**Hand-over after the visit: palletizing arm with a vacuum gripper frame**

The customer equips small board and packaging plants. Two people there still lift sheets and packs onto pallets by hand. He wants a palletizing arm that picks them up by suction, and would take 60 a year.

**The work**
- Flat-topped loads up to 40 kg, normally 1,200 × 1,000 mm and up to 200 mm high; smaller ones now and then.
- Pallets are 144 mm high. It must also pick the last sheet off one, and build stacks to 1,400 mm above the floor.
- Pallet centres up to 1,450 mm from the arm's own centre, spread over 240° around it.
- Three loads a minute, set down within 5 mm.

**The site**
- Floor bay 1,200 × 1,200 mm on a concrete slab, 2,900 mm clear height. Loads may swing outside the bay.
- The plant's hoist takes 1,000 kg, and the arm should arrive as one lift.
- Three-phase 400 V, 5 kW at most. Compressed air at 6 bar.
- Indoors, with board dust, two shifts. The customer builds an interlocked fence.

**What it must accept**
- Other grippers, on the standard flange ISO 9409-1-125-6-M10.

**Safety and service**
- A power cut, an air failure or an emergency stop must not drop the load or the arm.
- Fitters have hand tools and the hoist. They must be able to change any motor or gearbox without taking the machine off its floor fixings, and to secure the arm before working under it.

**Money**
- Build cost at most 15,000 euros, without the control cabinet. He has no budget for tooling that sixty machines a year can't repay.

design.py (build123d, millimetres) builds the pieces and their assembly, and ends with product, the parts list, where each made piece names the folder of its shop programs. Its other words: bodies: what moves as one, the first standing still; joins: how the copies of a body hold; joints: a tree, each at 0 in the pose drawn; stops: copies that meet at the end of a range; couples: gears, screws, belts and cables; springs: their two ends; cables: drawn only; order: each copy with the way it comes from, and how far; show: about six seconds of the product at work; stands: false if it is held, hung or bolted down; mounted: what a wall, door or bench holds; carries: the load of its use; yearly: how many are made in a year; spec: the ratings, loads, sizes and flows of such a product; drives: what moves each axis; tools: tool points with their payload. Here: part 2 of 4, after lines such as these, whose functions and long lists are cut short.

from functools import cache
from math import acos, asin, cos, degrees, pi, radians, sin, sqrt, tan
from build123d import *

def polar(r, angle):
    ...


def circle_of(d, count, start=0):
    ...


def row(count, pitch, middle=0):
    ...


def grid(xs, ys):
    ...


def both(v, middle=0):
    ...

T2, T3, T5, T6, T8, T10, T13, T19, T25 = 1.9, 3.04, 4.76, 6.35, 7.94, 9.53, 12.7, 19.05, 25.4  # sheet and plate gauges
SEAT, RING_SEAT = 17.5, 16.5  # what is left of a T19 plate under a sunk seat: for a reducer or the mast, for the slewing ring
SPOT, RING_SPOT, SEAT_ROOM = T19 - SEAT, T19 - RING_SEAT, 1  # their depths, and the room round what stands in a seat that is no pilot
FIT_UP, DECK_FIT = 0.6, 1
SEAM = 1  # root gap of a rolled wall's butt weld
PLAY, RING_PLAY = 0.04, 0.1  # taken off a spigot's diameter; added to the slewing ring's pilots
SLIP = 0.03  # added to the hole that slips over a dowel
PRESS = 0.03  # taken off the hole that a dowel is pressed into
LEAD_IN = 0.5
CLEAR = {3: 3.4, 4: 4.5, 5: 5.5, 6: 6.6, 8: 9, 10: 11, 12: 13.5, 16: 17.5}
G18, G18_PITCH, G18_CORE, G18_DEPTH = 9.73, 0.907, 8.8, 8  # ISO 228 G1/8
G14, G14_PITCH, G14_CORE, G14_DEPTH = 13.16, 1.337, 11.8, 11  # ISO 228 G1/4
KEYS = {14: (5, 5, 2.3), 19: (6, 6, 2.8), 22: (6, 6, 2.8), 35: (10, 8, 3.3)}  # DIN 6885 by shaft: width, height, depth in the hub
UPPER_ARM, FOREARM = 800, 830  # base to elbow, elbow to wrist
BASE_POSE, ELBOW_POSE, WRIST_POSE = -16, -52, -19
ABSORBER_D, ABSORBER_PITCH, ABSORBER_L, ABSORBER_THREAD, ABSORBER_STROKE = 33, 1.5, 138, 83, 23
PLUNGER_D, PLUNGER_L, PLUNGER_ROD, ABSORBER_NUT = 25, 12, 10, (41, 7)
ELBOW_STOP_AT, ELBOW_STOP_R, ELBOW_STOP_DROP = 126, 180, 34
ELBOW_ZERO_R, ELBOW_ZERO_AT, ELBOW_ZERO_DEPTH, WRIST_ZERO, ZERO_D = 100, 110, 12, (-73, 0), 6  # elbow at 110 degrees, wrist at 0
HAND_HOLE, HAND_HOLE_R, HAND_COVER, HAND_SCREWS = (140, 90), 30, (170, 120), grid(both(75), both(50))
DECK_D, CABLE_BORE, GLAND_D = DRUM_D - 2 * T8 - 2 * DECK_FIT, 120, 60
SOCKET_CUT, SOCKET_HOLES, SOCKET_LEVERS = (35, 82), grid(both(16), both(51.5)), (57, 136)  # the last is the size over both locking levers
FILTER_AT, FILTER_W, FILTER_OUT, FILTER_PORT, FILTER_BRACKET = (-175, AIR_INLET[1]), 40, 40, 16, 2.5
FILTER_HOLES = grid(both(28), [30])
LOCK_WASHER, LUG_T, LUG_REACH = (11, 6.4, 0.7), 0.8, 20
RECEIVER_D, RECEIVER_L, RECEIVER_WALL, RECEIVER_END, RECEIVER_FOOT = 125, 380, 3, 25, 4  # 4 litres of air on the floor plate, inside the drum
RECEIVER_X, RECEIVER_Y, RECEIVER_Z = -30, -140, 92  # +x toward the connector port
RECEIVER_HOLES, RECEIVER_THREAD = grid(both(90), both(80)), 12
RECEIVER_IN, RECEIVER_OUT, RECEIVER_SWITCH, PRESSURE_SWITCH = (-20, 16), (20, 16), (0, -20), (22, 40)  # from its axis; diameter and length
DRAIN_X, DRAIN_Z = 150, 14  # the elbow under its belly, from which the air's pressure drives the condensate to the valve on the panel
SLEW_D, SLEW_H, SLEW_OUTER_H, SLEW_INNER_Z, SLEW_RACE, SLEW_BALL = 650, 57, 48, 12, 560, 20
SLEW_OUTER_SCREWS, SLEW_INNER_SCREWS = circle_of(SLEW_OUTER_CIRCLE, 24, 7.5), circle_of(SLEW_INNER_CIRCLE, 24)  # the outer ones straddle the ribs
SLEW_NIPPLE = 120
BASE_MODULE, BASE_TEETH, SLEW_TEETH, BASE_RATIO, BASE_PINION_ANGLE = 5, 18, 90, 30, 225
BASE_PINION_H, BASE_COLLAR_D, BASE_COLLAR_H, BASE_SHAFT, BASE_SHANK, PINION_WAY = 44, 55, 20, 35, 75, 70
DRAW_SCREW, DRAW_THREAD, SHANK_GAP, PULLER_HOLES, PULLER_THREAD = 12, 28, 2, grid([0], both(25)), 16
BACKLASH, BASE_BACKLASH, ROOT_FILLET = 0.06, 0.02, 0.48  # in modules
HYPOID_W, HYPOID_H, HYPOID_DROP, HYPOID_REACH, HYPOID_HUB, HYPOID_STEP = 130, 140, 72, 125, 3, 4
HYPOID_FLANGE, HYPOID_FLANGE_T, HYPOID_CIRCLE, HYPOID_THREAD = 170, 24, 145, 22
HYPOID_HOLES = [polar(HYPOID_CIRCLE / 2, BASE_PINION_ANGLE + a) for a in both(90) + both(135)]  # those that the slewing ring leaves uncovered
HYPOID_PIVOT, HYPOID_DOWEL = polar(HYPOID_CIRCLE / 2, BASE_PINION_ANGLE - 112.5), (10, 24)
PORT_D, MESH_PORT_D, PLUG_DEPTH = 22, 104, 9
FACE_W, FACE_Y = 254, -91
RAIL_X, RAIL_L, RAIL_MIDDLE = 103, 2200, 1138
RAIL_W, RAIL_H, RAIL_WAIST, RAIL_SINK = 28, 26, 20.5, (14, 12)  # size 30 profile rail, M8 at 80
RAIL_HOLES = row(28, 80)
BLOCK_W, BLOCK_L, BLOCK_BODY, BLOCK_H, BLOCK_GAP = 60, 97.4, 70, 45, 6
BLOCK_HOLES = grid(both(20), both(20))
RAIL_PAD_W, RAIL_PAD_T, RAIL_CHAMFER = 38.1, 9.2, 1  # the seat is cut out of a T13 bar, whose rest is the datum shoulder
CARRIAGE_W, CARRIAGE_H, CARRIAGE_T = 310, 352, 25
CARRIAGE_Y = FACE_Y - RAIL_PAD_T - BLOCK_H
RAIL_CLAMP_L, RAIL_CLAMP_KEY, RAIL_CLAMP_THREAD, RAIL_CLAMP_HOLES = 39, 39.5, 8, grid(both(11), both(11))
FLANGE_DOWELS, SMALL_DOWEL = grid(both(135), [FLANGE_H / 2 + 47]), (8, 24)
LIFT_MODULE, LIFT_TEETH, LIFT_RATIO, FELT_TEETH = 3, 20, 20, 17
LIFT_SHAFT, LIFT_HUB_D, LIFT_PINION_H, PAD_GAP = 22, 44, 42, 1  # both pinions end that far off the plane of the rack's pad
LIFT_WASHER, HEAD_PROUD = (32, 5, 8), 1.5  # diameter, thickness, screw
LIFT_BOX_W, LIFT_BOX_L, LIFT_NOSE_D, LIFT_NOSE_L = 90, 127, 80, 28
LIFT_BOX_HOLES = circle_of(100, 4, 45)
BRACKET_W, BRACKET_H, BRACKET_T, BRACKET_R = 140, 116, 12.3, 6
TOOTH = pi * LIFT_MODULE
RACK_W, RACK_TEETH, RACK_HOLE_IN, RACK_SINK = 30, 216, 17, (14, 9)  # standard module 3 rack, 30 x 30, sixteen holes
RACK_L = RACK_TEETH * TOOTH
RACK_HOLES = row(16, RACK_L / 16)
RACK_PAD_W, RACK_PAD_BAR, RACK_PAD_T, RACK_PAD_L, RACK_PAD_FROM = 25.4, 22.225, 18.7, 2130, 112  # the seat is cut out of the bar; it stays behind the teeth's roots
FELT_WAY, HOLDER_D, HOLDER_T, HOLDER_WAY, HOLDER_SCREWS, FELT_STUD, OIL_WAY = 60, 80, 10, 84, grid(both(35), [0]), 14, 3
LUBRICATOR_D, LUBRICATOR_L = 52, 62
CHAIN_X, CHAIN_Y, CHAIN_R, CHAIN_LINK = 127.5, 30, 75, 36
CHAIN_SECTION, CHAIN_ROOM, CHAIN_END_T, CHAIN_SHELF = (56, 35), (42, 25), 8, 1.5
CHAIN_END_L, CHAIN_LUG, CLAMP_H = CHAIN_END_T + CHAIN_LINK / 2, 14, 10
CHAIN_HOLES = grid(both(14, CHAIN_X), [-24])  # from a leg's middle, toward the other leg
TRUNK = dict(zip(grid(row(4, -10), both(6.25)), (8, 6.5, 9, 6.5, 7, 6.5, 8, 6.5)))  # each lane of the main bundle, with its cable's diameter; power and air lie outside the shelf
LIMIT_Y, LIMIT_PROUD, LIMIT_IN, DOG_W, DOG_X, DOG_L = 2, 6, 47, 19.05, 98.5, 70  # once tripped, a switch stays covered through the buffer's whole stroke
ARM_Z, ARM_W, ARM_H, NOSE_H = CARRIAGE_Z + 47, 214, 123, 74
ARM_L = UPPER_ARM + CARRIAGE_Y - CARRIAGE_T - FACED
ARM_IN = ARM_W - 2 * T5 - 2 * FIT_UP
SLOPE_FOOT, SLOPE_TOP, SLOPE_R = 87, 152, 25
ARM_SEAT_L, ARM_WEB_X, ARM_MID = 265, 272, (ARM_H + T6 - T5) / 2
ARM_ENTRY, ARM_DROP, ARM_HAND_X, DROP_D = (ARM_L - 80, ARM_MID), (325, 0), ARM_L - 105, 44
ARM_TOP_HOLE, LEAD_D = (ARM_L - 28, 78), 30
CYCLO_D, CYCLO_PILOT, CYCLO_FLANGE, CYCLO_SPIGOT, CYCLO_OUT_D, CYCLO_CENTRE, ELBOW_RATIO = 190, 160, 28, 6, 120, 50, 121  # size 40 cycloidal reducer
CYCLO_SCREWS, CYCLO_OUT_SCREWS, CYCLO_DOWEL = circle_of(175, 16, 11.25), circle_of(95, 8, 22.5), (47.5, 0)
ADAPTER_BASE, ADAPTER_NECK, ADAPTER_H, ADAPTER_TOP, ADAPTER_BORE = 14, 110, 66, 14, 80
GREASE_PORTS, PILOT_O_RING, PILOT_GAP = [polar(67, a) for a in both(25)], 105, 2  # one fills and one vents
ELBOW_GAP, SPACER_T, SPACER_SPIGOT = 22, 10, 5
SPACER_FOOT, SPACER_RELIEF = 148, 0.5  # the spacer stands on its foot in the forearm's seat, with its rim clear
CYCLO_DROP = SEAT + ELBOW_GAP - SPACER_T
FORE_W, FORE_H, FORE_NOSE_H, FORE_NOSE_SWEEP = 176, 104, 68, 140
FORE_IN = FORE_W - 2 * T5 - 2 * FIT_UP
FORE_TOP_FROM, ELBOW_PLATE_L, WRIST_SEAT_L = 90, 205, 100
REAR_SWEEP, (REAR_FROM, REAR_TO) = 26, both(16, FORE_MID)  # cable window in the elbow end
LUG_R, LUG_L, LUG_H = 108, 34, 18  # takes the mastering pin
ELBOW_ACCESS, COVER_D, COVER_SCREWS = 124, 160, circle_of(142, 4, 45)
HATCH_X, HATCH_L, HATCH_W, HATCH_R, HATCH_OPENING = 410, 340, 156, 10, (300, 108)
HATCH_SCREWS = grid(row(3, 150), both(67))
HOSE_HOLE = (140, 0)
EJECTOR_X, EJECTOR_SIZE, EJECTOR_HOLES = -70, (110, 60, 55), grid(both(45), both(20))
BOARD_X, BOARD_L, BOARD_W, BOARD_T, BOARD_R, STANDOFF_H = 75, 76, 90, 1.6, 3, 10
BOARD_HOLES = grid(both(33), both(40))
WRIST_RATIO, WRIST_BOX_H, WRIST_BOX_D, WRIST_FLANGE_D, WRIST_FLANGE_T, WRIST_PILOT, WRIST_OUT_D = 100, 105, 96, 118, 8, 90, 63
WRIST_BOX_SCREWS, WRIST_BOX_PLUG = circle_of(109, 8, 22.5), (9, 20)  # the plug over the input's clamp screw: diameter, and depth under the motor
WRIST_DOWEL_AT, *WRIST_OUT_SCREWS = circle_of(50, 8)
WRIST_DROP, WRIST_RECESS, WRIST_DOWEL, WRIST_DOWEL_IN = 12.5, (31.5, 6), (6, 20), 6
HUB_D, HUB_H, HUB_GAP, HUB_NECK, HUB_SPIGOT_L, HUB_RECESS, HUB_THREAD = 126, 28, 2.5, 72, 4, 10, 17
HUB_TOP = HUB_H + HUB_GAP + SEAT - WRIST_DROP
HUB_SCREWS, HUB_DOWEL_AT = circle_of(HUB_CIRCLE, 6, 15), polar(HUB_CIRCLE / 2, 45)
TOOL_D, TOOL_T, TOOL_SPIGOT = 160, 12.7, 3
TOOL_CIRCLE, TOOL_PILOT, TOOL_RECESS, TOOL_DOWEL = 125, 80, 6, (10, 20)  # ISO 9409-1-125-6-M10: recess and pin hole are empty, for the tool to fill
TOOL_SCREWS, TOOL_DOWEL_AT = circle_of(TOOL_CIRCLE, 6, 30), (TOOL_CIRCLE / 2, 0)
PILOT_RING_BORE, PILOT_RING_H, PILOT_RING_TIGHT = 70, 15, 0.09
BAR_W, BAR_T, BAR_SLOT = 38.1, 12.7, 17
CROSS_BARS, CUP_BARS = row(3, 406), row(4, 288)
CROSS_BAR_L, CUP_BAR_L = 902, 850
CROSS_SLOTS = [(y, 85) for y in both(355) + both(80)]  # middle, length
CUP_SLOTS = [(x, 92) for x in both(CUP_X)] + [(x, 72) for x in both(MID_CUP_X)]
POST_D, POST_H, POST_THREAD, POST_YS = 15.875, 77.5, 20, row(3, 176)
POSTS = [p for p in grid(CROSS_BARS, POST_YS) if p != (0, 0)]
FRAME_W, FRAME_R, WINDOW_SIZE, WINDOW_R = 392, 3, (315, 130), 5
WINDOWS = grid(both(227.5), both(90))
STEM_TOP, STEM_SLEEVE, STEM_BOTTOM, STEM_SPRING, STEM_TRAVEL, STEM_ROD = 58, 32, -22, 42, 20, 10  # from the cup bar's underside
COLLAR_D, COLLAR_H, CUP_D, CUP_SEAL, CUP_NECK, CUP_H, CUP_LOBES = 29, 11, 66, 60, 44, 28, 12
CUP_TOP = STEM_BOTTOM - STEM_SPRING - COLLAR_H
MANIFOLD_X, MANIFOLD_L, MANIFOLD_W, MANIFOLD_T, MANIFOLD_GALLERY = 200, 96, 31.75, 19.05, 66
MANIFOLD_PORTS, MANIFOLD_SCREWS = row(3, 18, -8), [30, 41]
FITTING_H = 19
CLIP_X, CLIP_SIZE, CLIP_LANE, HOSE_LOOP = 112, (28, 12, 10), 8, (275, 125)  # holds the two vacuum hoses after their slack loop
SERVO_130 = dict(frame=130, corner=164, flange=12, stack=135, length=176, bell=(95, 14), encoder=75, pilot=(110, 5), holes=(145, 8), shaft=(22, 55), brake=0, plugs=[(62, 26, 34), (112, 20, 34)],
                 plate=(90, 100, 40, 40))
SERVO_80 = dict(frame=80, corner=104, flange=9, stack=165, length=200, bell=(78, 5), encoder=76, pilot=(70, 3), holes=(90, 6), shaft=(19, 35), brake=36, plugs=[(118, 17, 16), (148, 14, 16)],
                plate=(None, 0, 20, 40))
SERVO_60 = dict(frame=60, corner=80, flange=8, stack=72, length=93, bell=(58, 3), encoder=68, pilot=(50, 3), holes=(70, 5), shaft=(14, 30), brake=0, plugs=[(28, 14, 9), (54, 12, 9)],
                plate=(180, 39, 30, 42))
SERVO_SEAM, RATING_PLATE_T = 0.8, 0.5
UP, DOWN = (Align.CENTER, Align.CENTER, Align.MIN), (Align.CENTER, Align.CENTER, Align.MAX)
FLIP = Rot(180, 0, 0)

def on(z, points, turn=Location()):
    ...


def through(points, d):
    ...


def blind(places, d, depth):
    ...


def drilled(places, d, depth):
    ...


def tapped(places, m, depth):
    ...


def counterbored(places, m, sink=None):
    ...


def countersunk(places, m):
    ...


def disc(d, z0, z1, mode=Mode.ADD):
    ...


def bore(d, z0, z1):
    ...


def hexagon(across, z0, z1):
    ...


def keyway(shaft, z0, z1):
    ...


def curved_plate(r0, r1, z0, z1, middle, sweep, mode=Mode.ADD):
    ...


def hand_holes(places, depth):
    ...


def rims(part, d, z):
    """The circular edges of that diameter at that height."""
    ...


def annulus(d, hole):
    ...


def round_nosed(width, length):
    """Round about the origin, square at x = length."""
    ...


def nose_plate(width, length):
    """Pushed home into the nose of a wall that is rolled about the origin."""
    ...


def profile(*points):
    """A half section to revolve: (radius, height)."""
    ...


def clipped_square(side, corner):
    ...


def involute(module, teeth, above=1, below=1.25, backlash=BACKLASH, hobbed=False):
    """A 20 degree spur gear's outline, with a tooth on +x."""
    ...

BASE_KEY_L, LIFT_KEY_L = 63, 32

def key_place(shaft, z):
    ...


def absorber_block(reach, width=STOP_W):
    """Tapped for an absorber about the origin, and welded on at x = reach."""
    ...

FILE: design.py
def make_arm_wall():
    """One strip, rolled round the nose."""
    with BuildPart() as wall:
        with BuildSketch():
            add(round_nosed(ARM_W, ARM_L))
            add(round_nosed(ARM_W - 2 * T5, ARM_L), mode=Mode.SUBTRACT)
        extrude(amount=ARM_H)
        with BuildSketch(Plane.XZ) as scoop:
            Polygon((-ARM_W, NOSE_H), (SLOPE_FOOT, NOSE_H), (SLOPE_TOP, ARM_H), (-ARM_W, ARM_H), align=None)
            fillet(scoop.vertices().sort_by(Axis.X)[-2], SLOPE_R)
        extrude(amount=ARM_W, both=True, mode=Mode.SUBTRACT)
        blind([Pos(ARM_ENTRY[0], -ARM_W / 2, ARM_ENTRY[1]) * Rot(90, 0, 0)], GLAND_D, T5)
    return wall.part


def make_elbow_stop():
    return absorber_block(ELBOW_STOP_DROP)


CYCLO_SEAT, SEAT_ZERO = CYCLO_D + SEAT_ROOM, polar(ELBOW_ZERO_R, 180 - ELBOW_ZERO_AT)


def make_elbow_seat():
    """Its tail carries the elbow's stops."""
    with BuildPart() as seat:
        extrude(nose_plate(ARM_IN, ARM_SEAT_L), T19)
        bore(CYCLO_SEAT, SEAT, T19)
        through([(0, 0)], CYCLO_PILOT)
        chamfer(rims(seat, CYCLO_PILOT, SEAT), LEAD_IN)
        through(CYCLO_SCREWS, 8)
        through([SEAT_ZERO], ZERO_D)
    return seat.part


ARM_COVER_HOLES = [(ARM_HAND_X + x, y) for x, y in HAND_SCREWS]


def make_arm_floor():
    with BuildPart() as floor:
        with Locations((ARM_SEAT_L, -FIT_UP)):
            Box(ARM_L - ARM_SEAT_L, ARM_IN, T6, align=(Align.MIN, Align.CENTER, Align.MIN))
        through([ARM_DROP], DROP_D)
        hand_holes([Pos(ARM_HAND_X, 0, T6)], T6)
        through(ARM_COVER_HOLES, 5)
    return floor.part


def make_arm_top():
    with BuildPart() as top:
        with Locations((SLOPE_TOP, -FIT_UP)):
            Box(ARM_L - SLOPE_TOP, ARM_IN, T5, align=(Align.MIN, Align.CENTER, Align.MIN))
        through([ARM_TOP_HOLE], LEAD_D)
    return top.part


def web(width, height, hole):
    with BuildPart() as plate:
        with BuildSketch() as outline:
            with Locations((-FIT_UP, 0)):
                Rectangle(width, height)
            chamfer(outline.vertices(), 8)  # clears the corner welds
            Circle(hole / 2, mode=Mode.SUBTRACT)  # takes a cable gland
        extrude(amount=T5)
    return plate.part


def make_arm_web():
    """Closes the box against twist, so it is welded on all four edges; the seam under the top is laid through the open nose."""
    return web(ARM_IN, ARM_H - T6 - T5, GLAND_D)


def servo_holes(servo):
    return circle_of(servo["holes"][0], 4, 45)


def make_motor_adapter():
    """Closes the elbow reducer's grease room and carries the 130-frame servo on its 110 pilot."""
    pilot, pilot_h = SERVO_130["pilot"]
    with BuildPart() as adapter:
        disc(CYCLO_D, 0, ADAPTER_BASE)
        disc(ADAPTER_NECK, ADAPTER_BASE, ADAPTER_H - ADAPTER_TOP)
        with BuildSketch(Plane.XY.offset(ADAPTER_H)):
            add(clipped_square(SERVO_130["frame"], SERVO_130["corner"]))
        extrude(amount=-ADAPTER_TOP)
        bore(ADAPTER_BORE, 0, ADAPTER_H)
        bore(CYCLO_PILOT, 0, CYCLO_SPIGOT + 0.1)
        bore(pilot, ADAPTER_H - pilot_h - PILOT_GAP, ADAPTER_H)
        chamfer(rims(adapter, CYCLO_PILOT, 0) + rims(adapter, pilot, ADAPTER_H), LEAD_IN)
        blind(on(ADAPTER_BASE, CYCLO_SCREWS), CLEAR[8], ADAPTER_BASE)
        blind(on(ADAPTER_BASE, GREASE_PORTS), G18, ADAPTER_BASE)
        blind(on(ADAPTER_H, servo_holes(SERVO_130)), 8, ADAPTER_TOP)
    return adapter.part


# ================================================================ Forearm
def make_elbow_spacer():
    spigot = CYCLO_CENTRE - PLAY
    with BuildPart() as spacer:
        disc(FORE_W, SPACER_RELIEF, SPACER_T)
        disc(SPACER_FOOT, -SPOT, SPACER_RELIEF)
        disc(spigot, -SPOT - SPACER_SPIGOT, SPACER_T + SPACER_SPIGOT)
        chamfer(rims(spacer, spigot, -SPOT - SPACER_SPIGOT) + rims(spacer, spigot, SPACER_T + SPACER_SPIGOT) + rims(spacer, FORE_W, SPACER_T), LEAD_IN)
        through(CYCLO_OUT_SCREWS, CLEAR[12])
        through([CYCLO_DOWEL], SMALL_DOWEL[0] - PRESS)
    return spacer.part


def make_forearm_wall():
    """One strip, rolled round both ends and butt welded in the middle of the far side."""
    outer, inner = FORE_W / 2 + 1, FORE_W / 2 - T5 - 1
    with BuildPart() as wall:
        with BuildSketch(), Locations((FOREARM / 2, 0)):
            SlotCenterToCenter(FOREARM, FORE_W)
            SlotCenterToCenter(FOREARM, FORE_W - 2 * T5, mode=Mode.SUBTRACT)
            Rectangle(SEAM, FORE_W, align=(Align.CENTER, Align.MIN), mode=Mode.SUBTRACT)
        extrude(amount=FORE_H)
        curved_plate(inner, outer, FORE_NOSE_H, FORE_H, 180, FORE_NOSE_SWEEP, Mode.SUBTRACT)
        window = profile((inner, REAR_FROM), (outer, REAR_FROM), (outer, REAR_TO), (inner, REAR_TO))
        revolve(Pos(FOREARM, 0) * window.rotate(Axis.Z, -REAR_SWEEP / 2), Axis((FOREARM, 0, 0), (0, 0, 1)), REAR_SWEEP, mode=Mode.SUBTRACT)
    return wall.part


SPACER_SEAT, WRIST_BOX_SEAT = SPACER_FOOT + 2 * SEAT_ROOM, WRIST_FLANGE_D + 2 * SEAT_ROOM


def make_elbow_plate():
    """Its tail backs the wall where that meets the absorbers."""
    with BuildPart() as plate:
        extrude(nose_plate(FORE_IN, ELBOW_PLATE_L), T19)
        bore(SPACER_SEAT, SEAT, T19)
        through([(0, 0)], CYCLO_CENTRE)
        chamfer(rims(plate, CYCLO_CENTRE, SEAT), LEAD_IN)
        through(CYCLO_OUT_SCREWS, CLEAR[12])
        through([CYCLO_DOWEL], SMALL_DOWEL[0] + SLIP)
    return plate.part


LUG_ZERO = Pos(ELBOW_ZERO_R - LUG_R, LUG_H, T13 / 2) * Rot(-90, 0, 0)


def make_elbow_lug():
    with BuildPart() as lug:
        with BuildSketch():
            RectangleRounded(LUG_L, LUG_H, 2, align=(Align.CENTER, Align.MIN))
        extrude(amount=T13)
        drilled([LUG_ZERO], ZERO_D, ELBOW_ZERO_DEPTH)
    return lug.part


def make_wrist_seat():
    with BuildPart() as seat:
        extrude(nose_plate(FORE_IN, WRIST_SEAT_L), T19)
        bore(WRIST_BOX_SEAT, SEAT, T19)
        through([(0, 0)], WRIST_PILOT)
        chamfer(rims(seat, WRIST_PILOT, SEAT), LEAD_IN)
        through(WRIST_BOX_SCREWS, 5)
        through([WRIST_ZERO], ZERO_D)
    return seat.part


FLOOR_SCREWS = [(HATCH_X + x, y) for x, y in HATCH_SCREWS] + [(FOREARM + x, y) for x, y in COVER_SCREWS]


def make_forearm_floor():
    with BuildPart() as floor:
        with BuildSketch():
            with Locations(Pos(FOREARM - FIT_UP, -FIT_UP) * Rot(0, 0, 180)):
                add(round_nosed(FORE_IN, FOREARM - FIT_UP - WRIST_SEAT_L))
            with Locations((FOREARM, 0)):
                Circle(ELBOW_ACCESS / 2, mode=Mode.SUBTRACT)
            with Locations((HATCH_X, 0)):
                RectangleRounded(*HATCH_OPENING, 2 * HATCH_R, mode=Mode.SUBTRACT)
        extrude(amount=T6)
        through([HOSE_HOLE], LEAD_D)
        through(FLOOR_SCREWS, 5)
    return floor.part


def make_forearm_top():
    with BuildPart() as top:
        with Locations((FORE_TOP_FROM, -FIT_UP)):
            Box(FOREARM - ELBOW_PLATE_L - FORE_TOP_FROM, FORE_IN, T5, align=(Align.MIN, Align.CENTER, Align.MIN))
    return top.part


def make_forearm_web():
    return web(FORE_IN, FORE_H - T6 - T5, LEAD_D)


def make_elbow_cover():
    with BuildPart() as cover:
        disc(COVER_D, 0, T3)
        through(COVER_SCREWS, CLEAR[5])
    return cover.part


HATCH_EJECTOR_HOLES = [(EJECTOR_X + x, y) for x, y in EJECTOR_HOLES]
HATCH_BOARD_HOLES = [(BOARD_X + x, y) for x, y in BOARD_HOLES]


def make_hatch():
    """Comes down with ejector and board on it, once the wrist is turned a quarter."""
    with BuildPart() as hatch:
        with BuildSketch():
            RectangleRounded(HATCH_L, HATCH_W, HATCH_R)
        extrude(amount=T3)
        through(HATCH_SCREWS + HATCH_EJECTOR_HOLES, CLEAR[5])
        through(HATCH_BOARD_HOLES, CLEAR[3])
    return hatch.part


def make_tool_board():
    """Fuses the tool supply and drives each zone's shut-off and blow-off valve; valves and vacuum switches each have a lamp."""
    with BuildPart() as board:
        with BuildSketch():
            RectangleRounded(BOARD_L, BOARD_W, BOARD_R)
        extrude(amount=BOARD_T)
        through(BOARD_HOLES, 3.2)
    return board.part


# ================================================================ Wrist and suction frame
def make_wrist_hub():
    """Piloted, dowelled and screwed to the reducer's output flange, and to the tool plate."""
    spigot = WRIST_RECESS[0] - PLAY
    with BuildPart() as hub:
        disc(HUB_D, 0, HUB_H)
        disc(HUB_NECK, HUB_H, HUB_TOP)
        disc(spigot, HUB_TOP, HUB_TOP + HUB_SPIGOT_L)
        bore(TOOL_PILOT, 0, HUB_RECESS)
        chamfer(rims(hub, spigot, HUB_TOP + HUB_SPIGOT_L) + rims(hub, TOOL_PILOT, 0) + rims(hub, HUB_D, HUB_H), LEAD_IN)
        through(WRIST_OUT_SCREWS, CLEAR[6])
        tapped(on(0, HUB_SCREWS, FLIP), 6, HUB_THREAD)
        through([WRIST_DOWEL_AT], WRIST_DOWEL[0] - PRESS)
        through([HUB_DOWEL_AT], SMALL_DOWEL[0] - PRESS)
    return hub.part


def make_tool_plate():
    spigot = TOOL_PILOT - PLAY
    with BuildPart() as plate:
        disc(TOOL_D, 0, TOOL_T)
        disc(spigot, TOOL_T, TOOL_T + TOOL_SPIGOT)
        bore(TOOL_PILOT, 0, TOOL_RECESS)
        chamfer(rims(plate, TOOL_PILOT, 0) + rims(plate, spigot, TOOL_T + TOOL_SPIGOT) + rims(plate, TOOL_D, TOOL_T), LEAD_IN)
        counterbored(on(0, HUB_SCREWS, FLIP), 6)
        through(TOOL_SCREWS, 10)
        through([TOOL_DOWEL_AT], TOOL_DOWEL[0] + SLIP)
        through([HUB_DOWEL_AT], SMALL_DOWEL[0] + SLIP)
        through([WRIST_ZERO], ZERO_D)
    return plate.part


PILOT_RING_D = TOOL_PILOT - PLAY


def make_pilot_ring():
    """Pressed into the upper frame, to centre it in the tool plate's recess."""
    with BuildPart() as ring:
        extrude(annulus(PILOT_RING_D, PILOT_RING_BORE), PILOT_RING_H)
        chamfer(rims(ring, PILOT_RING_D, 0) + rims(ring, PILOT_RING_D, PILOT_RING_H), LEAD_IN)
    return ring.part


FRAME_MANIFOLD_HOLES = [(side * (MANIFOLD_X + x), 0) for side in (1, -1) for x in MANIFOLD_SCREWS]


def make_upper_frame():
    with BuildPart() as frame:
        with BuildSketch():
            RectangleRounded(CUP_BAR_L, FRAME_W, FRAME_R)
            with Locations(*WINDOWS):
                RectangleRounded(*WINDOW_SIZE, WINDOW_R, mode=Mode.SUBTRACT)
        extrude(amount=T10)
        through([(0, 0)], PILOT_RING_D - PILOT_RING_TIGHT)
        chamfer(rims(frame, PILOT_RING_D - PILOT_RING_TIGHT, T10), LEAD_IN)
        through(TOOL_SCREWS, CLEAR[10])
        through([TOOL_DOWEL_AT], TOOL_DOWEL[0] - PRESS)
        countersunk(on(T10, POSTS), 8)
        through([*FRAME_MANIFOLD_HOLES, (CLIP_X, 0)], 5)
    return frame.part


def make_post():
    with BuildPart() as post:
        disc(POST_D, 0, POST_H)
        chamfer(post.edges().filter_by(GeomType.CIRCLE), LEAD_IN)
        tapped([Pos(0, 0, POST_H), FLIP], 8, POST_THREAD)
    return post.part


def slotted_bar(length, slots):
    with BuildSketch() as bar:
        Rectangle(length, BAR_W)
        for middle, slot in slots:
            with Locations((middle, 0)):
                SlotOverall(slot, BAR_SLOT, mode=Mode.SUBTRACT)
    return bar.sketch


def make_cross_bar():
    with BuildPart() as bar:
        extrude(slotted_bar(CROSS_BAR_L, CROSS_SLOTS), BAR_T)
        countersunk(on(BAR_T, grid(CUP_BARS, [0])), 8)
        through(grid(POST_YS, [0]), CLEAR[8])
    return bar.part


def make_cup_bar():
    with BuildPart() as bar:
        extrude(slotted_bar(CUP_BAR_L, CUP_SLOTS), BAR_T)
        through(grid(CROSS_BARS, [0]), 8)
    return bar.part


MANIFOLD_INLET = Pos(-MANIFOLD_L / 2, 0, MANIFOLD_T / 2) * Rot(0, -90, 0)
MANIFOLD_OUTLETS = [Pos(x, side * MANIFOLD_W / 2, MANIFOLD_T / 2) * Rot(-90 * side, 0, 0) for side in (-1, 1) for x in MANIFOLD_PORTS]


def make_manifold():
    """One gallery with a G1/8 inlet, crossed by three drillings with a G1/8 port at each end."""
    with BuildPart() as manifold:
        Box(MANIFOLD_L, MANIFOLD_W, MANIFOLD_T, align=UP)
        drilled([MANIFOLD_INLET], G18_CORE, MANIFOLD_GALLERY)
        through(MANIFOLD_OUTLETS[:3], G18_CORE)
        blind([MANIFOLD_INLET, *MANIFOLD_OUTLETS], G18, G18_DEPTH)
        through(grid(MANIFOLD_SCREWS, [0]), CLEAR[5])
    return manifold.part


# ================================================================ Bought units, to their catalogue sizes
def servo_room(servo):
    """Diameter, start and end of the room that holds stator and rotor."""
    return 0.82 * servo["frame"], servo["flange"] + 6, servo["stack"] - 14


def make_servo_housing(servo):
    """The flange's face is z = 0 and the shaft points to -z; the sockets are on +x."""
    frame, (pilot, pilot_h), (shaft, _), (bell, bell_h) = servo["frame"], servo["pilot"], servo["shaft"], servo["bell"]
    room, start, end = servo_room(servo)
    thread = servo["holes"][1]
    notch = servo_holes(servo)[0][0] - 1.1 * thread
    with BuildPart() as housing:
        extrude(clipped_square(frame, servo["corner"]), servo["stack"])
        with Locations(*[Rot(0, 0, a) * Pos(notch, notch, servo["flange"]) for a in range(0, 360, 90)]):
            Box(frame, frame, servo["stack"], align=Align.MIN, mode=Mode.SUBTRACT)  # room for the screws
        for z in (servo["flange"] + 6, servo["stack"] - 8):  # where the end shields meet the stator's shell
            with BuildSketch(Plane.XY.offset(z)):
                Rectangle(frame + 2, frame + 2)
                Rectangle(frame - SERVO_SEAM, frame - SERVO_SEAM, mode=Mode.SUBTRACT)
            extrude(amount=SERVO_SEAM, mode=Mode.SUBTRACT)
        side, plate_z, *plate = servo["plate"]
        if side:
            with Locations(Rot(0, 0, side) * Pos(frame / 2, 0, plate_z)):
                Box(2 * RATING_PLATE_T, *plate)
        disc(min(bell, frame), servo["stack"], servo["stack"] + bell_h)
        disc(pilot - PLAY, -pilot_h, 0)
        for height, d, length in servo["plugs"]:
            with Locations(Pos(frame / 2, 0, height) * Rot(0, 90, 0)):
                Box(d + 3, d + 3, 3, align=UP)
        bore(room, start, end)
        bore(shaft + 0.2, -pilot_h, servo["stack"] + bell_h)
        bore(2 * shaft, start - 10, end + 10)
        through(servo_holes(servo), CLEAR[thread])
    return housing.part


def make_servo_stator(servo):
    room, start, end = servo_room(servo)
    with BuildPart() as stator:
        disc(room, start + 3, end - servo["brake"] - 3)
        bore(0.58 * room + 1, start, end)
    return stator.part


def make_servo_rotor(servo):
    room, start, end = servo_room(servo)
    shaft, length = servo["shaft"]
    width, _, depth = KEYS[shaft]
    with BuildPart() as rotor:
        disc(shaft - 0.01, -length, servo["length"] - 8)
        disc(0.58 * room, start + 6, end - servo["brake"] - 6)  # magnet stack
        disc(0.5 * servo["encoder"], servo["length"] - 12, servo["length"] - 10)  # code disc
        with Locations((0, 0, 3 - length)):
            Box(shaft / 2 + depth - 0.3, width - 0.02, 0.6 * length, align=(Align.MIN, Align.CENTER, Align.MIN))  # its key
    return rotor.part


def make_servo_bearing(servo):
    shaft = servo["shaft"][0]
    with BuildPart() as bearing:
        extrude(annulus(2 * shaft, shaft + 0.04), 10)
    return bearing.part


def make_servo_encoder(servo):
    start = servo["stack"] + servo["bell"][1]
    with BuildPart() as encoder:
        disc(servo["encoder"], start, servo["length"])
        fillet(rims(encoder, servo["encoder"], servo["length"]), 2.5)
        bore(0.5 * servo["encoder"] + 6, start, servo["length"] - 5)
        blind(on(servo["length"], servo_holes(servo)), 1.8 * servo["holes"][1], servo["length"])  # lets the screws and their key pass
        side, _, width, length = servo["plate"]
        if not side:
            with Locations((0, 0, servo["length"])):
                Box(length, width, 2 * RATING_PLATE_T)
    return encoder.part


def make_servo_brake(servo):
    room, _, end = servo_room(servo)
    with BuildPart() as brake:
        disc(room, end - servo["brake"], end)
        bore(servo["shaft"][0] + 0.1, end - servo["brake"], end)
    return brake.part


def make_servo_plug(servo, which):
    height, d, length = servo["plugs"][which]
    with BuildPart() as plug:
        with Locations(Pos(servo["frame"] / 2 + 3, 0, height) * Rot(0, 90, 0)):
            Cylinder(d / 2, 0.6 * (length - 3), align=UP)
            Cylinder(0.36 * d, length - 3, align=UP)
            with Locations((d / 2, 0)):
                Box(2, 3, 0.4 * (length - 3), align=UP)  # key
    return plug.part


def motor_seat(servo, z, side, thickness):
    """A reducer's motor flange with its face at z, as features of the case being built."""
    extrude(Pos(0, 0, z - thickness) * clipped_square(side, servo["corner"] + 2), thickness)
    bore(servo["pilot"][0], z - servo["pilot"][1] - 1, z)
    blind(on(z, servo_holes(servo)), servo["holes"][1], thickness - 1)


def input_room(servo, face, gear_d, start):
    """The room for a reducer's input, with the shoulder that it runs on, cut from the case being built."""
    shaft, length = servo["shaft"]
    bore(shaft + 14.1, face - length - 4.1, face)
    bore(gear_d + 0.2, start, face)


def input_shaft(servo, face, gear_d, gear_end):
    """A reducer's input: a keyed hub for the motor shaft, and its first gear; the motor's flange is at z = face."""
    shaft, length = servo["shaft"]
    top, floor = face - servo["pilot"][1] - 3, face - length
    with BuildPart() as hub:
        disc(shaft + 14, floor - 4, top)
        disc(gear_d, gear_end, floor - 4)
        bore(shaft, floor, top)
        keyway(shaft, floor, top)
    return hub.part


HYPOID_INPUT = Pos(0, 0, -HYPOID_DROP) * Rot(-90, 0, 0)  # +z along the motor, toward the drum's door; sockets toward the drum's middle
HYPOID_FLOOR = HYPOID_HUB - BASE_SHANK - SHANK_GAP  # of the hollow shaft's bore


def make_base_reducer_case():
    with BuildPart() as bell:
        disc(106, HYPOID_W / 2 - 1, HYPOID_REACH - 15)
        motor_seat(SERVO_130, HYPOID_REACH, HYPOID_W, 15)
    with BuildPart() as case:
        with Locations((0, 0, -HYPOID_STEP)):
            Box(HYPOID_W, HYPOID_W, HYPOID_H - HYPOID_STEP, align=DOWN)
        fillet(case.edges().filter_by(Axis.Z), 8)
        disc(HYPOID_FLANGE, -HYPOID_FLANGE_T, 0)
        with Locations(HYPOID_INPUT):
            add(bell.part)
            input_room(SERVO_130, HYPOID_REACH, 25, 40)
        bore(114, -110, -30)
        bore(BASE_COLLAR_D + 0.1, -128, 0)
        blind(on(0, HYPOID_HOLES), 10, HYPOID_THREAD)
        blind(on(0, [HYPOID_PIVOT]), HYPOID_DOWEL[0] + SLIP, HYPOID_DOWEL[1] / 2 + 2)
    return case.part


def make_base_reducer_input():
    return input_shaft(SERVO_130, HYPOID_REACH, 25, 30)


def make_key(shaft, length):
    with BuildPart() as key:
        with BuildSketch():
            SlotOverall(length, KEYS[shaft][0])
        extrude(amount=KEYS[shaft][1])
        chamfer(key.edges().group_by(Axis.Z)[-1], 0.4)
    return key.part


def make_base_reducer_output():
    with BuildPart() as output:
        disc(BASE_COLLAR_D, -127.9, HYPOID_HUB)
        disc(108, 13.5 - HYPOID_DROP, 32 - HYPOID_DROP)  # crown wheel
        bore(BASE_SHAFT, HYPOID_FLOOR, HYPOID_HUB)
        chamfer(rims(output, BASE_SHAFT, HYPOID_HUB), 2 * LEAD_IN)
        keyway(BASE_SHAFT, HYPOID_FLOOR, HYPOID_HUB)
        blind([Pos(0, 0, HYPOID_FLOOR)], DRAW_SCREW, DRAW_THREAD)
    return output.part


def make_slewing_outer():
    race = SLEW_RACE / 2
    with BuildPart() as ring:
        extrude(annulus(SLEW_D, SLEW_RACE + 1), SLEW_OUTER_H)
        with Locations((0, 0, (SLEW_INNER_Z + SLEW_OUTER_H) / 2)):
            Torus(race, SLEW_BALL / 2 + 0.05, mode=Mode.SUBTRACT)
        counterbored(on(SLEW_OUTER_H, SLEW_OUTER_SCREWS), 12)
        with Locations(Rot(0, 0, SLEW_NIPPLE) * Pos(SLEW_D / 2 - 1, 0, SLEW_OUTER_H - 8) * Rot(0, 90, 0)):
            Cylinder(3.5, 5, align=UP)  # grease nipple, 4 proud of the rim
    return ring.part

def make_slewing_inner():
    with BuildPart() as ring:
        with BuildSketch(Plane.XY.offset(SLEW_INNER_Z)):
            Circle(SLEW_RACE / 2 - 0.5)
            add(involute(BASE_MODULE, SLEW_TEETH, 1.25, 0.8, -BASE_BACKLASH), rotation=BASE_PINION_ANGLE - BASE_POSE, mode=Mode.SUBTRACT)
        extrude(amount=SLEW_H - SLEW_INNER_Z)
        with Locations((0, 0, (SLEW_INNER_Z + SLEW_OUTER_H) / 2)):
            Torus(SLEW_RACE / 2, SLEW_BALL / 2)
        through(SLEW_INNER_SCREWS, 12)
    return ring.part


def make_ring(d, hole, height):
    """Lip seals, plain bearing rings and spring envelopes."""
    with BuildPart() as ring:
        extrude(annulus(d, hole), height)
    return ring.part


def rail_section(play):
    w, n, h = RAIL_W / 2 + play, RAIL_WAIST / 2 + play, RAIL_H
    side = [(w, -play), (w, 0.45 * h), (n, 0.58 * h), (n, 0.68 * h), (w, 0.8 * h), (w, 0.95 * h + play), (w - 0.05 * h, h + play)]
    return profile(*side, *[(-x, z) for x, z in reversed(side)])


def make_rail():
    with BuildPart() as rail:
        extrude(rail_section(0), RAIL_L / 2, both=True)
        chamfer(rail.edges().filter_by(Axis.Y).group_by(Axis.Z)[0], RAIL_CHAMFER)  # clears the shoulder's corner
        counterbored(on(RAIL_H, grid([0], RAIL_HOLES)), 8, RAIL_SINK)
    return rail.part


def make_guide_block():
    with BuildPart() as block:
        with Locations((0, 0, BLOCK_GAP)):
            Box(BLOCK_W, BLOCK_BODY, BLOCK_H - BLOCK_GAP, align=UP)
            Box(BLOCK_W - 2, BLOCK_L, BLOCK_H - BLOCK_GAP - 2, align=UP)  # end caps and wipers
        with Locations(Pos(0, BLOCK_L / 2, (RAIL_H + BLOCK_H) / 2) * Rot(-90, 0, 0)):  # grease nipple
            Cylinder(4, 4, align=UP)
            Cylinder(2, 9, align=UP)
            with Locations((0, 0, 9)):
                Sphere(3.25)
        extrude(rail_section(0.1), BLOCK_L, both=True, mode=Mode.SUBTRACT)
        blind(on(BLOCK_H, BLOCK_HOLES), 8, 10)
    return block.part


def make_rail_clamp():
    """Its screw, whose head is on +x, draws two jaws into the rail's waist."""
    with BuildPart() as clamp:
        with Locations((0, 0, BLOCK_GAP)):
            Box(BLOCK_W, RAIL_CLAMP_L, BLOCK_H - BLOCK_GAP, align=UP)
        with Locations(Pos(BLOCK_W / 2, 0, RAIL_CLAMP_KEY) * Rot(0, 90, 0)):
            add(make_screw("ISO4762", 6, 20))
        extrude(rail_section(0.1), RAIL_CLAMP_L, both=True, mode=Mode.SUBTRACT)
        blind(on(BLOCK_H, RAIL_CLAMP_HOLES), 6, RAIL_CLAMP_THREAD)
    return clamp.part


def make_rack():
    """The pitch line is x = 0, and the teeth point to -x."""
    slope, m = tan(radians(20)), LIFT_MODULE
    with BuildPart() as rack:
        with BuildSketch():
            teeth = [(x, y + side * (TOOTH / 4 + x * slope)) for y in row(RACK_TEETH, TOOTH) for side, x in ((-1, 1.25 * m), (-1, -m), (1, -m), (1, 1.25 * m))]
            Polygon((1.25 * m, RACK_L / 2), *reversed(teeth), (1.25 * m, -RACK_L / 2), (RACK_W - m, -RACK_L / 2), (RACK_W - m, RACK_L / 2), align=None)
        extrude(amount=RACK_W)
        chamfer(rack.edges().group_by(Axis.X)[-1].sort_by(Axis.Z)[0], RAIL_CHAMFER)  # clears the shoulder's corner
        counterbored(on(RACK_W, grid([RACK_HOLE_IN], RACK_HOLES)), 8, RACK_SINK)
    return rack.part


def make_lift_reducer_case():
    """The mounting face is z = 0, the output points to -z."""
    with BuildPart() as case:
        extrude(clipped_square(LIFT_BOX_W, 116), 16)
        disc(LIFT_BOX_W - 4, 16, LIFT_BOX_L - 30)
        disc(LIFT_NOSE_D - PLAY, -LIFT_NOSE_L, 0)
        motor_seat(SERVO_80, LIFT_BOX_L, SERVO_80["frame"] + 2, 30)
        bore(LIFT_BOX_W - 18, 20, 82)
        bore(35.1, -LIFT_NOSE_L, 20)
        input_room(SERVO_80, LIFT_BOX_L, 14, 82)
        blind(on(0, LIFT_BOX_HOLES, FLIP), 6, 15)
    return case.part


def make_lift_reducer_input():
    return input_shaft(SERVO_80, LIFT_BOX_L, 14, 50)


LIFT_BOX_Y = CARRIAGE_Y - CARRIAGE_T - BRACKET_T
LIFT_PINION_DROP = FACE_Y - RACK_PAD_T - PAD_GAP - LIFT_BOX_Y  # from the reducer's face to the pinion's end
LIFT_SHOULDER = LIFT_PINION_H - LIFT_PINION_DROP
LIFT_KEY = key_place(LIFT_SHAFT, LIFT_SHOULDER - LIFT_PINION_H / 2)


def make_lift_reducer_output():
    with BuildPart() as output:
        disc(LIFT_BOX_W - 20, 20.1, 80)  # planet carriers
        disc(35, LIFT_SHOULDER, 21)
        disc(LIFT_SHAFT - 0.01, 1 - LIFT_PINION_DROP, LIFT_SHOULDER)
        bore(15, 49, 80)
        with Locations(LIFT_KEY):
            add(make_key(LIFT_SHAFT, LIFT_KEY_L), mode=Mode.SUBTRACT)
        blind([Pos(0, 0, 1 - LIFT_PINION_DROP) * FLIP], LIFT_WASHER[2], 20)
    return output.part


FELT_STAND = FACE_Y - RACK_PAD_T - PAD_GAP - RACK_W - CARRIAGE_Y


def make_felt_axle():
    with BuildPart() as axle:
        disc(8, -FELT_STUD, 0)
        disc(20, 0, FELT_STAND - 0.2)
        disc(11.9, 0, FELT_STAND + RACK_W + 0.2)
        with BuildSketch(Plane.XY.offset(FELT_STAND + RACK_W + 0.2)):
            RegularPolygon(8.5, 6, major_radius=False)
        extrude(amount=5)
        bore(OIL_WAY, -FELT_STUD, FELT_STAND + RACK_W / 2 + OIL_WAY)
        through([Pos(0, 0, FELT_STAND + RACK_W / 2) * Rot(90, 0, 0)], OIL_WAY - 1)
    return axle.part


def make_lubricator():
    with BuildPart() as cartridge:
        disc(G14, 1 - G14_DEPTH, 0)
        hexagon(21, 0, 8)
        disc(LUBRICATOR_D, 8, LUBRICATOR_L)
        fillet(rims(cartridge, LUBRICATOR_D, 8) + rims(cartridge, LUBRICATOR_D, LUBRICATOR_L), 6)
        bore(2 * OIL_WAY, 1 - G14_DEPTH, 8)
    return cartridge.part


def make_felt_pinion():
    with BuildPart() as pinion:
        extrude(involute(LIFT_MODULE, FELT_TEETH), RACK_W)
        through([(0, 0)], 12)
    return pinion.part


CYCLO_TOP = CYCLO_FLANGE + CYCLO_SPIGOT
CYCLO_BEARINGS, CYCLO_BEARING_D, CYCLO_BEARING_H = [-14, 18], 142, 13
O_RING, O_CORD = 148, 2.5


def make_elbow_reducer_case():
    """Its flange rests on z = 0."""
    with BuildPart() as case:
        disc(CYCLO_D, 0, CYCLO_FLANGE)
        disc(CYCLO_PILOT - PLAY, -24, CYCLO_TOP)
        chamfer(rims(case, CYCLO_PILOT - PLAY, -24) + rims(case, CYCLO_PILOT - PLAY, CYCLO_TOP), LEAD_IN)
        bore(CYCLO_OUT_D + 8, -24, CYCLO_TOP)  # the ring of needle rollers
        bore(CYCLO_BEARING_D, -24, CYCLO_BEARINGS[0] + CYCLO_BEARING_H)
        bore(CYCLO_BEARING_D, CYCLO_BEARINGS[1], CYCLO_TOP)
        with BuildSketch(Plane.XY.offset(CYCLO_TOP)):
            add(annulus(O_RING + 6.2, O_RING - 0.8))
        extrude(amount=-1.85, mode=Mode.SUBTRACT)
        through(CYCLO_SCREWS, CLEAR[8])
    return case.part


def make_elbow_reducer_output():
    with BuildPart() as output:
        disc(CYCLO_OUT_D, -CYCLO_DROP, CYCLO_TOP - 2)
        disc(CYCLO_OUT_D + 7, CYCLO_BEARINGS[0] + CYCLO_BEARING_H + 0.05, CYCLO_BEARINGS[1] - 0.05)  # the two cycloid discs
        bore(25, -5, CYCLO_TOP)
        bore(CYCLO_CENTRE, -CYCLO_DROP, SPACER_SPIGOT + 1 - CYCLO_DROP)
        chamfer(rims(output, CYCLO_CENTRE, -CYCLO_DROP), LEAD_IN)
        blind(on(-CYCLO_DROP, CYCLO_OUT_SCREWS, FLIP), 12, 20)
        blind(on(-CYCLO_DROP, [CYCLO_DOWEL], FLIP), SMALL_DOWEL[0] + SLIP, 9)
    return output.part


def make_elbow_reducer_input():
    return input_shaft(SERVO_130, CYCLO_FLANGE + ADAPTER_H, 24.9, -4.9)


def make_o_ring(inside):
    with BuildPart() as ring:
        Torus((inside + O_CORD) / 2, O_CORD / 2)
    return ring.part


def make_wrist_reducer_case():
    """Its flange rests on z = 0."""
    with BuildPart() as case:
        disc(WRIST_PILOT - PLAY, -10, 0)
        disc(WRIST_FLANGE_D, 0, WRIST_FLANGE_T)
        revolve(profile((0, 0), (WRIST_BOX_D / 2, 0), (WRIST_BOX_D / 2, 50), (38, 70), (38, WRIST_BOX_H - 30), (0, WRIST_BOX_H - 30)), Axis.Z)
        motor_seat(SERVO_60, WRIST_BOX_H, SERVO_60["frame"] + 4, 32)
        with Locations(Pos(-SERVO_60["frame"] / 2 - 2, 0, WRIST_BOX_H - WRIST_BOX_PLUG[1]) * Rot(0, 90, 0)):
            Cylinder(WRIST_BOX_PLUG[0] / 2, 2)
        bore(WRIST_OUT_D + 0.1, -10, 4)
        bore(WRIST_BOX_D - 16, 4, 48)
        input_room(SERVO_60, WRIST_BOX_H, 10, 48)
        through(WRIST_BOX_SCREWS, CLEAR[5])
    return case.part


def make_wrist_reducer_output():
    with BuildPart() as output:
        disc(WRIST_OUT_D, -WRIST_DROP, 5)
        disc(WRIST_BOX_D - 18, 4.1, 46)  # planet carriers
        bore(11, 19, 46)
        blind([Pos(0, 0, -WRIST_DROP) * FLIP], *WRIST_RECESS)
        chamfer(rims(output, WRIST_RECESS[0], -WRIST_DROP), LEAD_IN)
        blind(on(-WRIST_DROP, WRIST_OUT_SCREWS, FLIP), 6, 12)
        blind(on(-WRIST_DROP, [WRIST_DOWEL_AT], FLIP), WRIST_DOWEL[0] + SLIP, WRIST_DOWEL_IN + 2)
    return output.part


def make_wrist_reducer_input():
    return input_shaft(SERVO_60, WRIST_BOX_H, 10, 20)


def make_buffer_stud(d, height, thread, length):
    with BuildPart() as stud:
        disc(d - 0.6, 0, 2)
        disc(thread, -length, 0)
    return stud.part


def make_buffer_rubber(d, height, thread, length):
    with BuildPart() as rubber:
        disc(d, 2, height)
        fillet(rims(rubber, d, height), 2)
    return rubber.part


ABSORBER_NOSE, PISTON_AT = PLUNGER_L + ABSORBER_STROKE, ABSORBER_L - ABSORBER_THREAD + 10


def make_absorber_body():
    """From the plunger's face, along +z; its nose is the positive stop."""
    with BuildPart() as body:
        disc(PLUNGER_D, ABSORBER_NOSE, ABSORBER_L)
        disc(ABSORBER_D, ABSORBER_L - ABSORBER_THREAD, ABSORBER_L)
        chamfer(rims(body, ABSORBER_D, ABSORBER_L), ABSORBER_PITCH)
        bore(PLUNGER_ROD + 0.1, ABSORBER_NOSE, PISTON_AT)
        bore(2 * PLUNGER_ROD + 0.1, PISTON_AT, ABSORBER_L - 10)
    return body.part


def make_absorber_plunger():
    with BuildPart() as plunger:
        disc(PLUNGER_D, 0, PLUNGER_L)
        fillet(rims(plunger, PLUNGER_D, 0), 4)
        disc(PLUNGER_ROD, PLUNGER_L, PISTON_AT)
        disc(2 * PLUNGER_ROD, PISTON_AT, PISTON_AT + PLUNGER_L)
    return plunger.part


def receiver_port(y, z):
    return Pos(RECEIVER_L / 2, y, RECEIVER_Z + z) * Rot(0, 90, 0)


def make_air_receiver():
    """Lies along x on two feet; inlet with its non-return valve, outlet and pressure switch are at +x, and the drain's elbow is under its belly."""
    axis, ports = Pos(0, 0, RECEIVER_Z) * Rot(0, 90, 0), [receiver_port(*p) for p in (RECEIVER_IN, RECEIVER_OUT)]
    drain = Pos(DRAIN_X, 0, DRAIN_Z) * Rot(0, 90, 0)
    x, y = RECEIVER_HOLES[-1]
    with BuildPart() as room, Locations(axis):
        Cylinder(RECEIVER_D / 2 - RECEIVER_WALL, RECEIVER_L - 2 * RECEIVER_WALL)
        fillet(room.edges().filter_by(GeomType.CIRCLE), RECEIVER_END - RECEIVER_WALL)
    with BuildPart() as tank:
        with Locations(axis):
            Cylinder(RECEIVER_D / 2, RECEIVER_L)
        fillet(tank.edges().filter_by(GeomType.CIRCLE), RECEIVER_END)
        with Locations(*grid(both(x), [0])):
            Box(30, 2 * y + 20, RECEIVER_FOOT, align=UP)
            Box(6, y, RECEIVER_Z / 2, align=UP)
        with Locations((DRAIN_X, 0, DRAIN_Z - 9)):
            Box(18, 18, RECEIVER_Z / 2, align=UP)
        with Locations(*ports, drain):
            Cylinder(8, 20, align=UP)
        with Locations(receiver_port(*RECEIVER_SWITCH)):
            Cylinder(PRESSURE_SWITCH[0] / 2, PRESSURE_SWITCH[1], align=UP)
        add(room.part, mode=Mode.SUBTRACT)
        blind([port * Pos(0, 0, 20) for port in (*ports, drain)], 8.2, 24)
        blind([Pos(DRAIN_X, 0, RECEIVER_Z)], 6, RECEIVER_Z - DRAIN_Z)
        blind(on(RECEIVER_FOOT, RECEIVER_HOLES), CLEAR[6], RECEIVER_FOOT)
    return tank.part


def make_air_filter():
    """On its bracket at z = 0, with +y up: the regulator's knob above, the bowl below; air goes through toward +x."""
    half, (x, y) = FILTER_W / 2, FILTER_HOLES[-1]
    upright, ports = Pos(0, 0, FILTER_OUT) * Rot(-90, 0, 0), [Pos(side * half, 0, FILTER_OUT) * Rot(0, 90 * side, 0) for side in (-1, 1)]
    with BuildPart() as unit:
        with Locations((0, half)):
            Box(2 * x + 16, 2 * (y - half), FILTER_BRACKET, align=(Align.CENTER, Align.MIN, Align.MIN))
            Box(FILTER_W, FILTER_BRACKET, FILTER_OUT + half, align=(Align.CENTER, Align.MIN, Align.MIN))
        with Locations(upright):
            Box(FILTER_W, FILTER_W, FILTER_W)
            Cylinder(14, 65, align=UP)  # knob
            Cylinder(17, 72, align=DOWN)  # bowl
            Cylinder(5, 82, align=DOWN)  # its float drain
        with Locations((0, 0, FILTER_OUT + half)):
            Cylinder(13, 6, align=UP)  # gauge
        with Locations(*ports):
            Cylinder(7, FILTER_PORT, align=UP)
        through(ports[:1], 8.2)
        through(FILTER_HOLES, CLEAR[5])
    return unit.part


def make_port_plug(hole):
    """Pushed in from +z, tight in its hole."""
    r = hole / 2 + 0.3
    with BuildPart() as plug:
        revolve(profile((0, 0), (r - 3, 0), (r - 3, -PLUG_DEPTH), (r - 1, -PLUG_DEPTH), (r, 2 - PLUG_DEPTH), (r, 0), (r + 2, 0), (r + 2, 2), (0, 2)), Axis.Z)
    return plug.part


def make_grommet(hole, wall):
    """Pushed in from +z; its barb springs out under the plate, and its groove is tight in the hole."""
    r = hole / 2 + 0.3
    with BuildPart() as grommet:
        revolve(profile((r - 3, -3), (r - 1, -3), (r + 1, 0), (r, 0), (r, wall), (r + 4, wall), (r + 4, wall + 2.5), (r - 3, wall + 2.5)), Axis.Z)
    return grommet.part


def make_gland(hole, wall, lanes, hand=1):
    """A grommet with a slit insert that grips the cable in each lane."""
    with BuildPart() as gland:
        add(make_grommet(hole, wall))
        disc(hole - 4, -3, 3)
        for (u, v), d in lanes.items():
            through([(hand * u, v)], d)
    return gland.part


ELBOW_LANES, WRIST_LANES, LOOP_LANE = dict(list(TRUNK.items())[2:4]), {(0, -5): 7, (0, 5): 6.5}, {(0, 0): 23}
DROP_LANES, HOSE_LANES = dict(zip(grid(both(-5), both(5)), list(TRUNK.values())[4:])), dict.fromkeys(grid([0], both(4)), 6)


def make_edge_trim():
    """Lines the forearm's cable window; about the elbow axis, the window on +x."""
    outer, inner = FORE_W / 2, FORE_W / 2 - T5
    with BuildPart() as trim:
        for r0, r1, lap in ((inner - 2.5, inner, 1), (inner, outer, 0), (outer, outer + 2.5, 4), (inner - 3, outer + 3, -3)):
            curved_plate(r0, r1, REAR_FROM - lap, REAR_TO + lap, 0, REAR_SWEEP + 2 * degrees(lap / outer), Mode.SUBTRACT if lap < 0 else Mode.ADD)
    return trim.part


def make_hose_clip():
    with BuildPart() as clip:
        Box(*CLIP_SIZE, align=UP)
        fillet(clip.edges().filter_by(Axis.Y).group_by(Axis.Z)[-1], 3)
        through([Pos(x, 0, CLIP_SIZE[2] / 2) * Rot(90, 0, 0) for x in both(CLIP_LANE)], 6)
        through([(0, 0)], CLEAR[5])
    return clip.part


CHAIN_NUTS = [(x - CHAIN_X, y) for x, y in CHAIN_HOLES]


def make_chain_end():
    """The drag chain's end bracket, hanging from z = 0."""
    (width, depth), (room_w, room_d) = CHAIN_SECTION, CHAIN_ROOM
    with BuildPart() as end:
        Box(width, depth, CHAIN_END_L, align=DOWN)
        with Locations((0, CHAIN_NUTS[0][1])):
            Box(width, CHAIN_LUG, CHAIN_END_T, align=DOWN)
        Box(room_w, room_d, CHAIN_END_L, align=DOWN, mode=Mode.SUBTRACT)
        blind(on(0, CHAIN_NUTS), 5, CHAIN_END_T)
    return end.part


def make_chain_clamp():
    """Grips each cable where it leaves the drag chain, under the end bracket's screws."""
    with BuildPart() as clamp:
        Box(*CHAIN_SECTION, CLAMP_H, align=UP)
        with Locations((0, CHAIN_NUTS[0][1])):
            Box(CHAIN_SECTION[0], CHAIN_LUG, CLAMP_H, align=UP)
        for (u, v), d in TRUNK.items():
            through([(-u, -v)], d)
        through(CHAIN_NUTS, CLEAR[5])
    return clamp.part


def make_chain_bend():
    """The links that lie in the drag chain's bend, with the shelf that parts the two layers."""
    (width, depth), (room_w, room_d) = CHAIN_SECTION, CHAIN_ROOM
    with BuildPart() as bend:
        with BuildSketch(Plane.XZ), Locations((CHAIN_R, 0)):
            Rectangle(depth, width)
            Rectangle(room_d, room_w, mode=Mode.SUBTRACT)
            Rectangle(CHAIN_SHELF, width)
        revolve(axis=Axis.Z, revolution_arc=180)
        with Locations(*[Rot(0, 0, a) * Pos(CHAIN_R, 0) for a in row(6, degrees(CHAIN_LINK / CHAIN_R), 90)]):
            Box(depth + 6, CHAIN_LINK / 2, room_w, mode=Mode.SUBTRACT)  # between the cross bars
    return bend.part


def make_limit_switch():
    """Screwed in until its face is 2.5 from the dog, then locked by its nut; its lead is plugged in through the hand hole."""
    with BuildPart() as switch:
        disc(12, 8 - LIMIT_IN, LIMIT_PROUD)
        disc(10, -LIMIT_IN, 8 - LIMIT_IN)
        bore(8, -LIMIT_IN, 6 - LIMIT_IN)
        with Locations((4, 0, -LIMIT_IN)):
            Box(1.6, 1.6, 6, align=UP)  # key
    return switch.part


def make_socket():
    """Long along y, with a locking lever at each end, drawn open."""
    (cut_w, cut_l), (over_w, over_l) = SOCKET_CUT, SOCKET_LEVERS
    with BuildPart() as lever:
        with Locations(Pos(0, 24, 15) * Rot(0, 90, 0)):
            Cylinder(3.5, over_w)
        with Locations((0, over_l / 2, 15)):
            Box(over_w - 3, over_l / 2 - 18, 14, align=(Align.CENTER, Align.MAX, Align.CENTER))
            with Locations((0, -5)):
                Box(over_w - 7, over_l / 2 - 33, 14, align=(Align.CENTER, Align.MAX, Align.CENTER), mode=Mode.SUBTRACT)
    with BuildPart() as socket:
        with BuildSketch():
            RectangleRounded(43, 113, 4)
        extrude(amount=4)
        with BuildSketch():
            RectangleRounded(43, 93, 4)
        extrude(amount=28)
        with BuildSketch():
            RectangleRounded(cut_w - 1, cut_l - 2, 3)
        extrude(amount=-22)
        with PolarLocations(0, 2):
            add(lever.part)
        with BuildSketch(Plane.XY.offset(28)):
            RectangleRounded(cut_w - 7, cut_l - 8, 2)
            with Locations((13, 30)):
                Rectangle(4, 4, mode=Mode.SUBTRACT)  # key
        extrude(amount=-8, mode=Mode.SUBTRACT)
        blind(on(20, grid(row(4, 6), row(10, 6.5))), 3, 8)
        through(SOCKET_HOLES, CLEAR[4])
    return socket.part


def make_earth_lug():
    """A crimped ring terminal, its barrel on +x."""
    with BuildPart() as lug:
        disc(12, 0, LUG_T)
        Box(LUG_REACH - 4, 5, LUG_T, align=(Align.MIN, Align.CENTER, Align.MIN))
        with Locations(Pos(LUG_REACH, 0, 2.9) * Rot(0, 90, 0)):
            Cylinder(2.9, 9, align=DOWN)
            Cylinder(2.05, 8, align=DOWN, mode=Mode.SUBTRACT)
        through([(0, 0)], LOCK_WASHER[1])
    return lug.part


def make_air_inlet():
    with BuildPart() as union:
        hexagon(19, 0, 6)
        disc(14, 6, 16)
        disc(16, -22, 0)
        through([(0, 0)], 8.2)
    return union.part


def make_drain_valve():
    """Its tube comes from behind the panel; its spout points to -y."""
    with BuildPart() as valve:
        hexagon(19, 0, 6)
        disc(14, 6, 26)
        disc(18, 26, 34)  # knob
        disc(16, -22, 0)
        with Locations(Pos(0, 0, 16) * Rot(90, 0, 0)):
            Cylinder(4, 18, align=UP)
            Cylinder(2.5, 18, align=UP, mode=Mode.SUBTRACT)
        bore(8.2, -22, 10)
    return valve.part


def make_fitting():
    with BuildPart() as fitting:
        hexagon(13, 0, 5)
        disc(11.8, 5, FITTING_H - 2.5)
        disc(10, FITTING_H - 2.5, FITTING_H)
        disc(G18, -6, 0)
        through([(0, 0)], 4.5)
        bore(6.2, 2, FITTING_H)
    return fitting.part


def make_blanking_plug():
    with BuildPart() as plug:
        hexagon(13, 0, 4)
        disc(G18, -6, 0)
    return plug.part


EJECTOR_PORT_Z, EJECTOR_ZONES = 30, both(15)


def make_ejector():
    """Two stations on one base: normally open suction valve, blow-off valve, nozzle, check valve, filter and vacuum switch. Air comes in at +x, vacuum leaves at -x."""
    length, width, height = EJECTOR_SIZE
    with BuildPart() as ejector:
        Box(length, width, 14, align=UP)
        with Locations(*grid([0], EJECTOR_ZONES)):
            Box(length, width / 2 - 2, height - 14, align=UP)
            with Locations((20, 0)):
                Box(50, width / 2 - 6, height, align=UP)  # valve and switch
        with Locations((length / 2 - 10, 0)):
            Box(20, 20, height - 14, align=UP)
        blind([Pos(length / 2, 0, EJECTOR_PORT_Z) * Rot(0, 90, 0)], 8.2, 16)
        blind([Pos(-length / 2, y, EJECTOR_PORT_Z) * Rot(0, -90, 0) for y in EJECTOR_ZONES], 6.2, 16)
        blind(on(0, EJECTOR_HOLES, FLIP), 5, 10)
    return ejector.part


def make_standoff():
    with BuildPart() as standoff:
        hexagon(5.5, 0, STANDOFF_H)
        through([(0, 0)], 3)
    return standoff.part


STEM_PORT_Z = STEM_TOP - 9


def make_stem_sleeve():
    with BuildPart() as sleeve:
        disc(16, STEM_BOTTOM, STEM_SLEEVE)
        through([(0, 0)], STEM_ROD + 0.1)
    return sleeve.part


def make_stem_rod():
    """Hollow, with a push-in port for the hose in its head, on +x."""
    seat = STEM_BOTTOM - STEM_SPRING
    with BuildPart() as rod:
        disc(STEM_ROD, CUP_TOP, STEM_SLEEVE)
        disc(14, STEM_SLEEVE, STEM_TOP)
        chamfer(rims(rod, 14, STEM_TOP), 2)
        disc(12.5, seat, STEM_BOTTOM - STEM_TRAVEL)  # ends the stroke before the spring is solid
        bore(5, CUP_TOP, STEM_PORT_Z + 3)
        blind([Pos(7, 0, STEM_PORT_Z) * Rot(0, 90, 0)], 6.2, 7)
    return rod.part


def make_cup_collar():
    with BuildPart() as collar:
        disc(COLLAR_D, CUP_TOP, CUP_TOP + COLLAR_H)
        chamfer(rims(collar, COLLAR_D, CUP_TOP + COLLAR_H), 3)
        bore(STEM_ROD, CUP_TOP, CUP_TOP + COLLAR_H)
    return collar.part
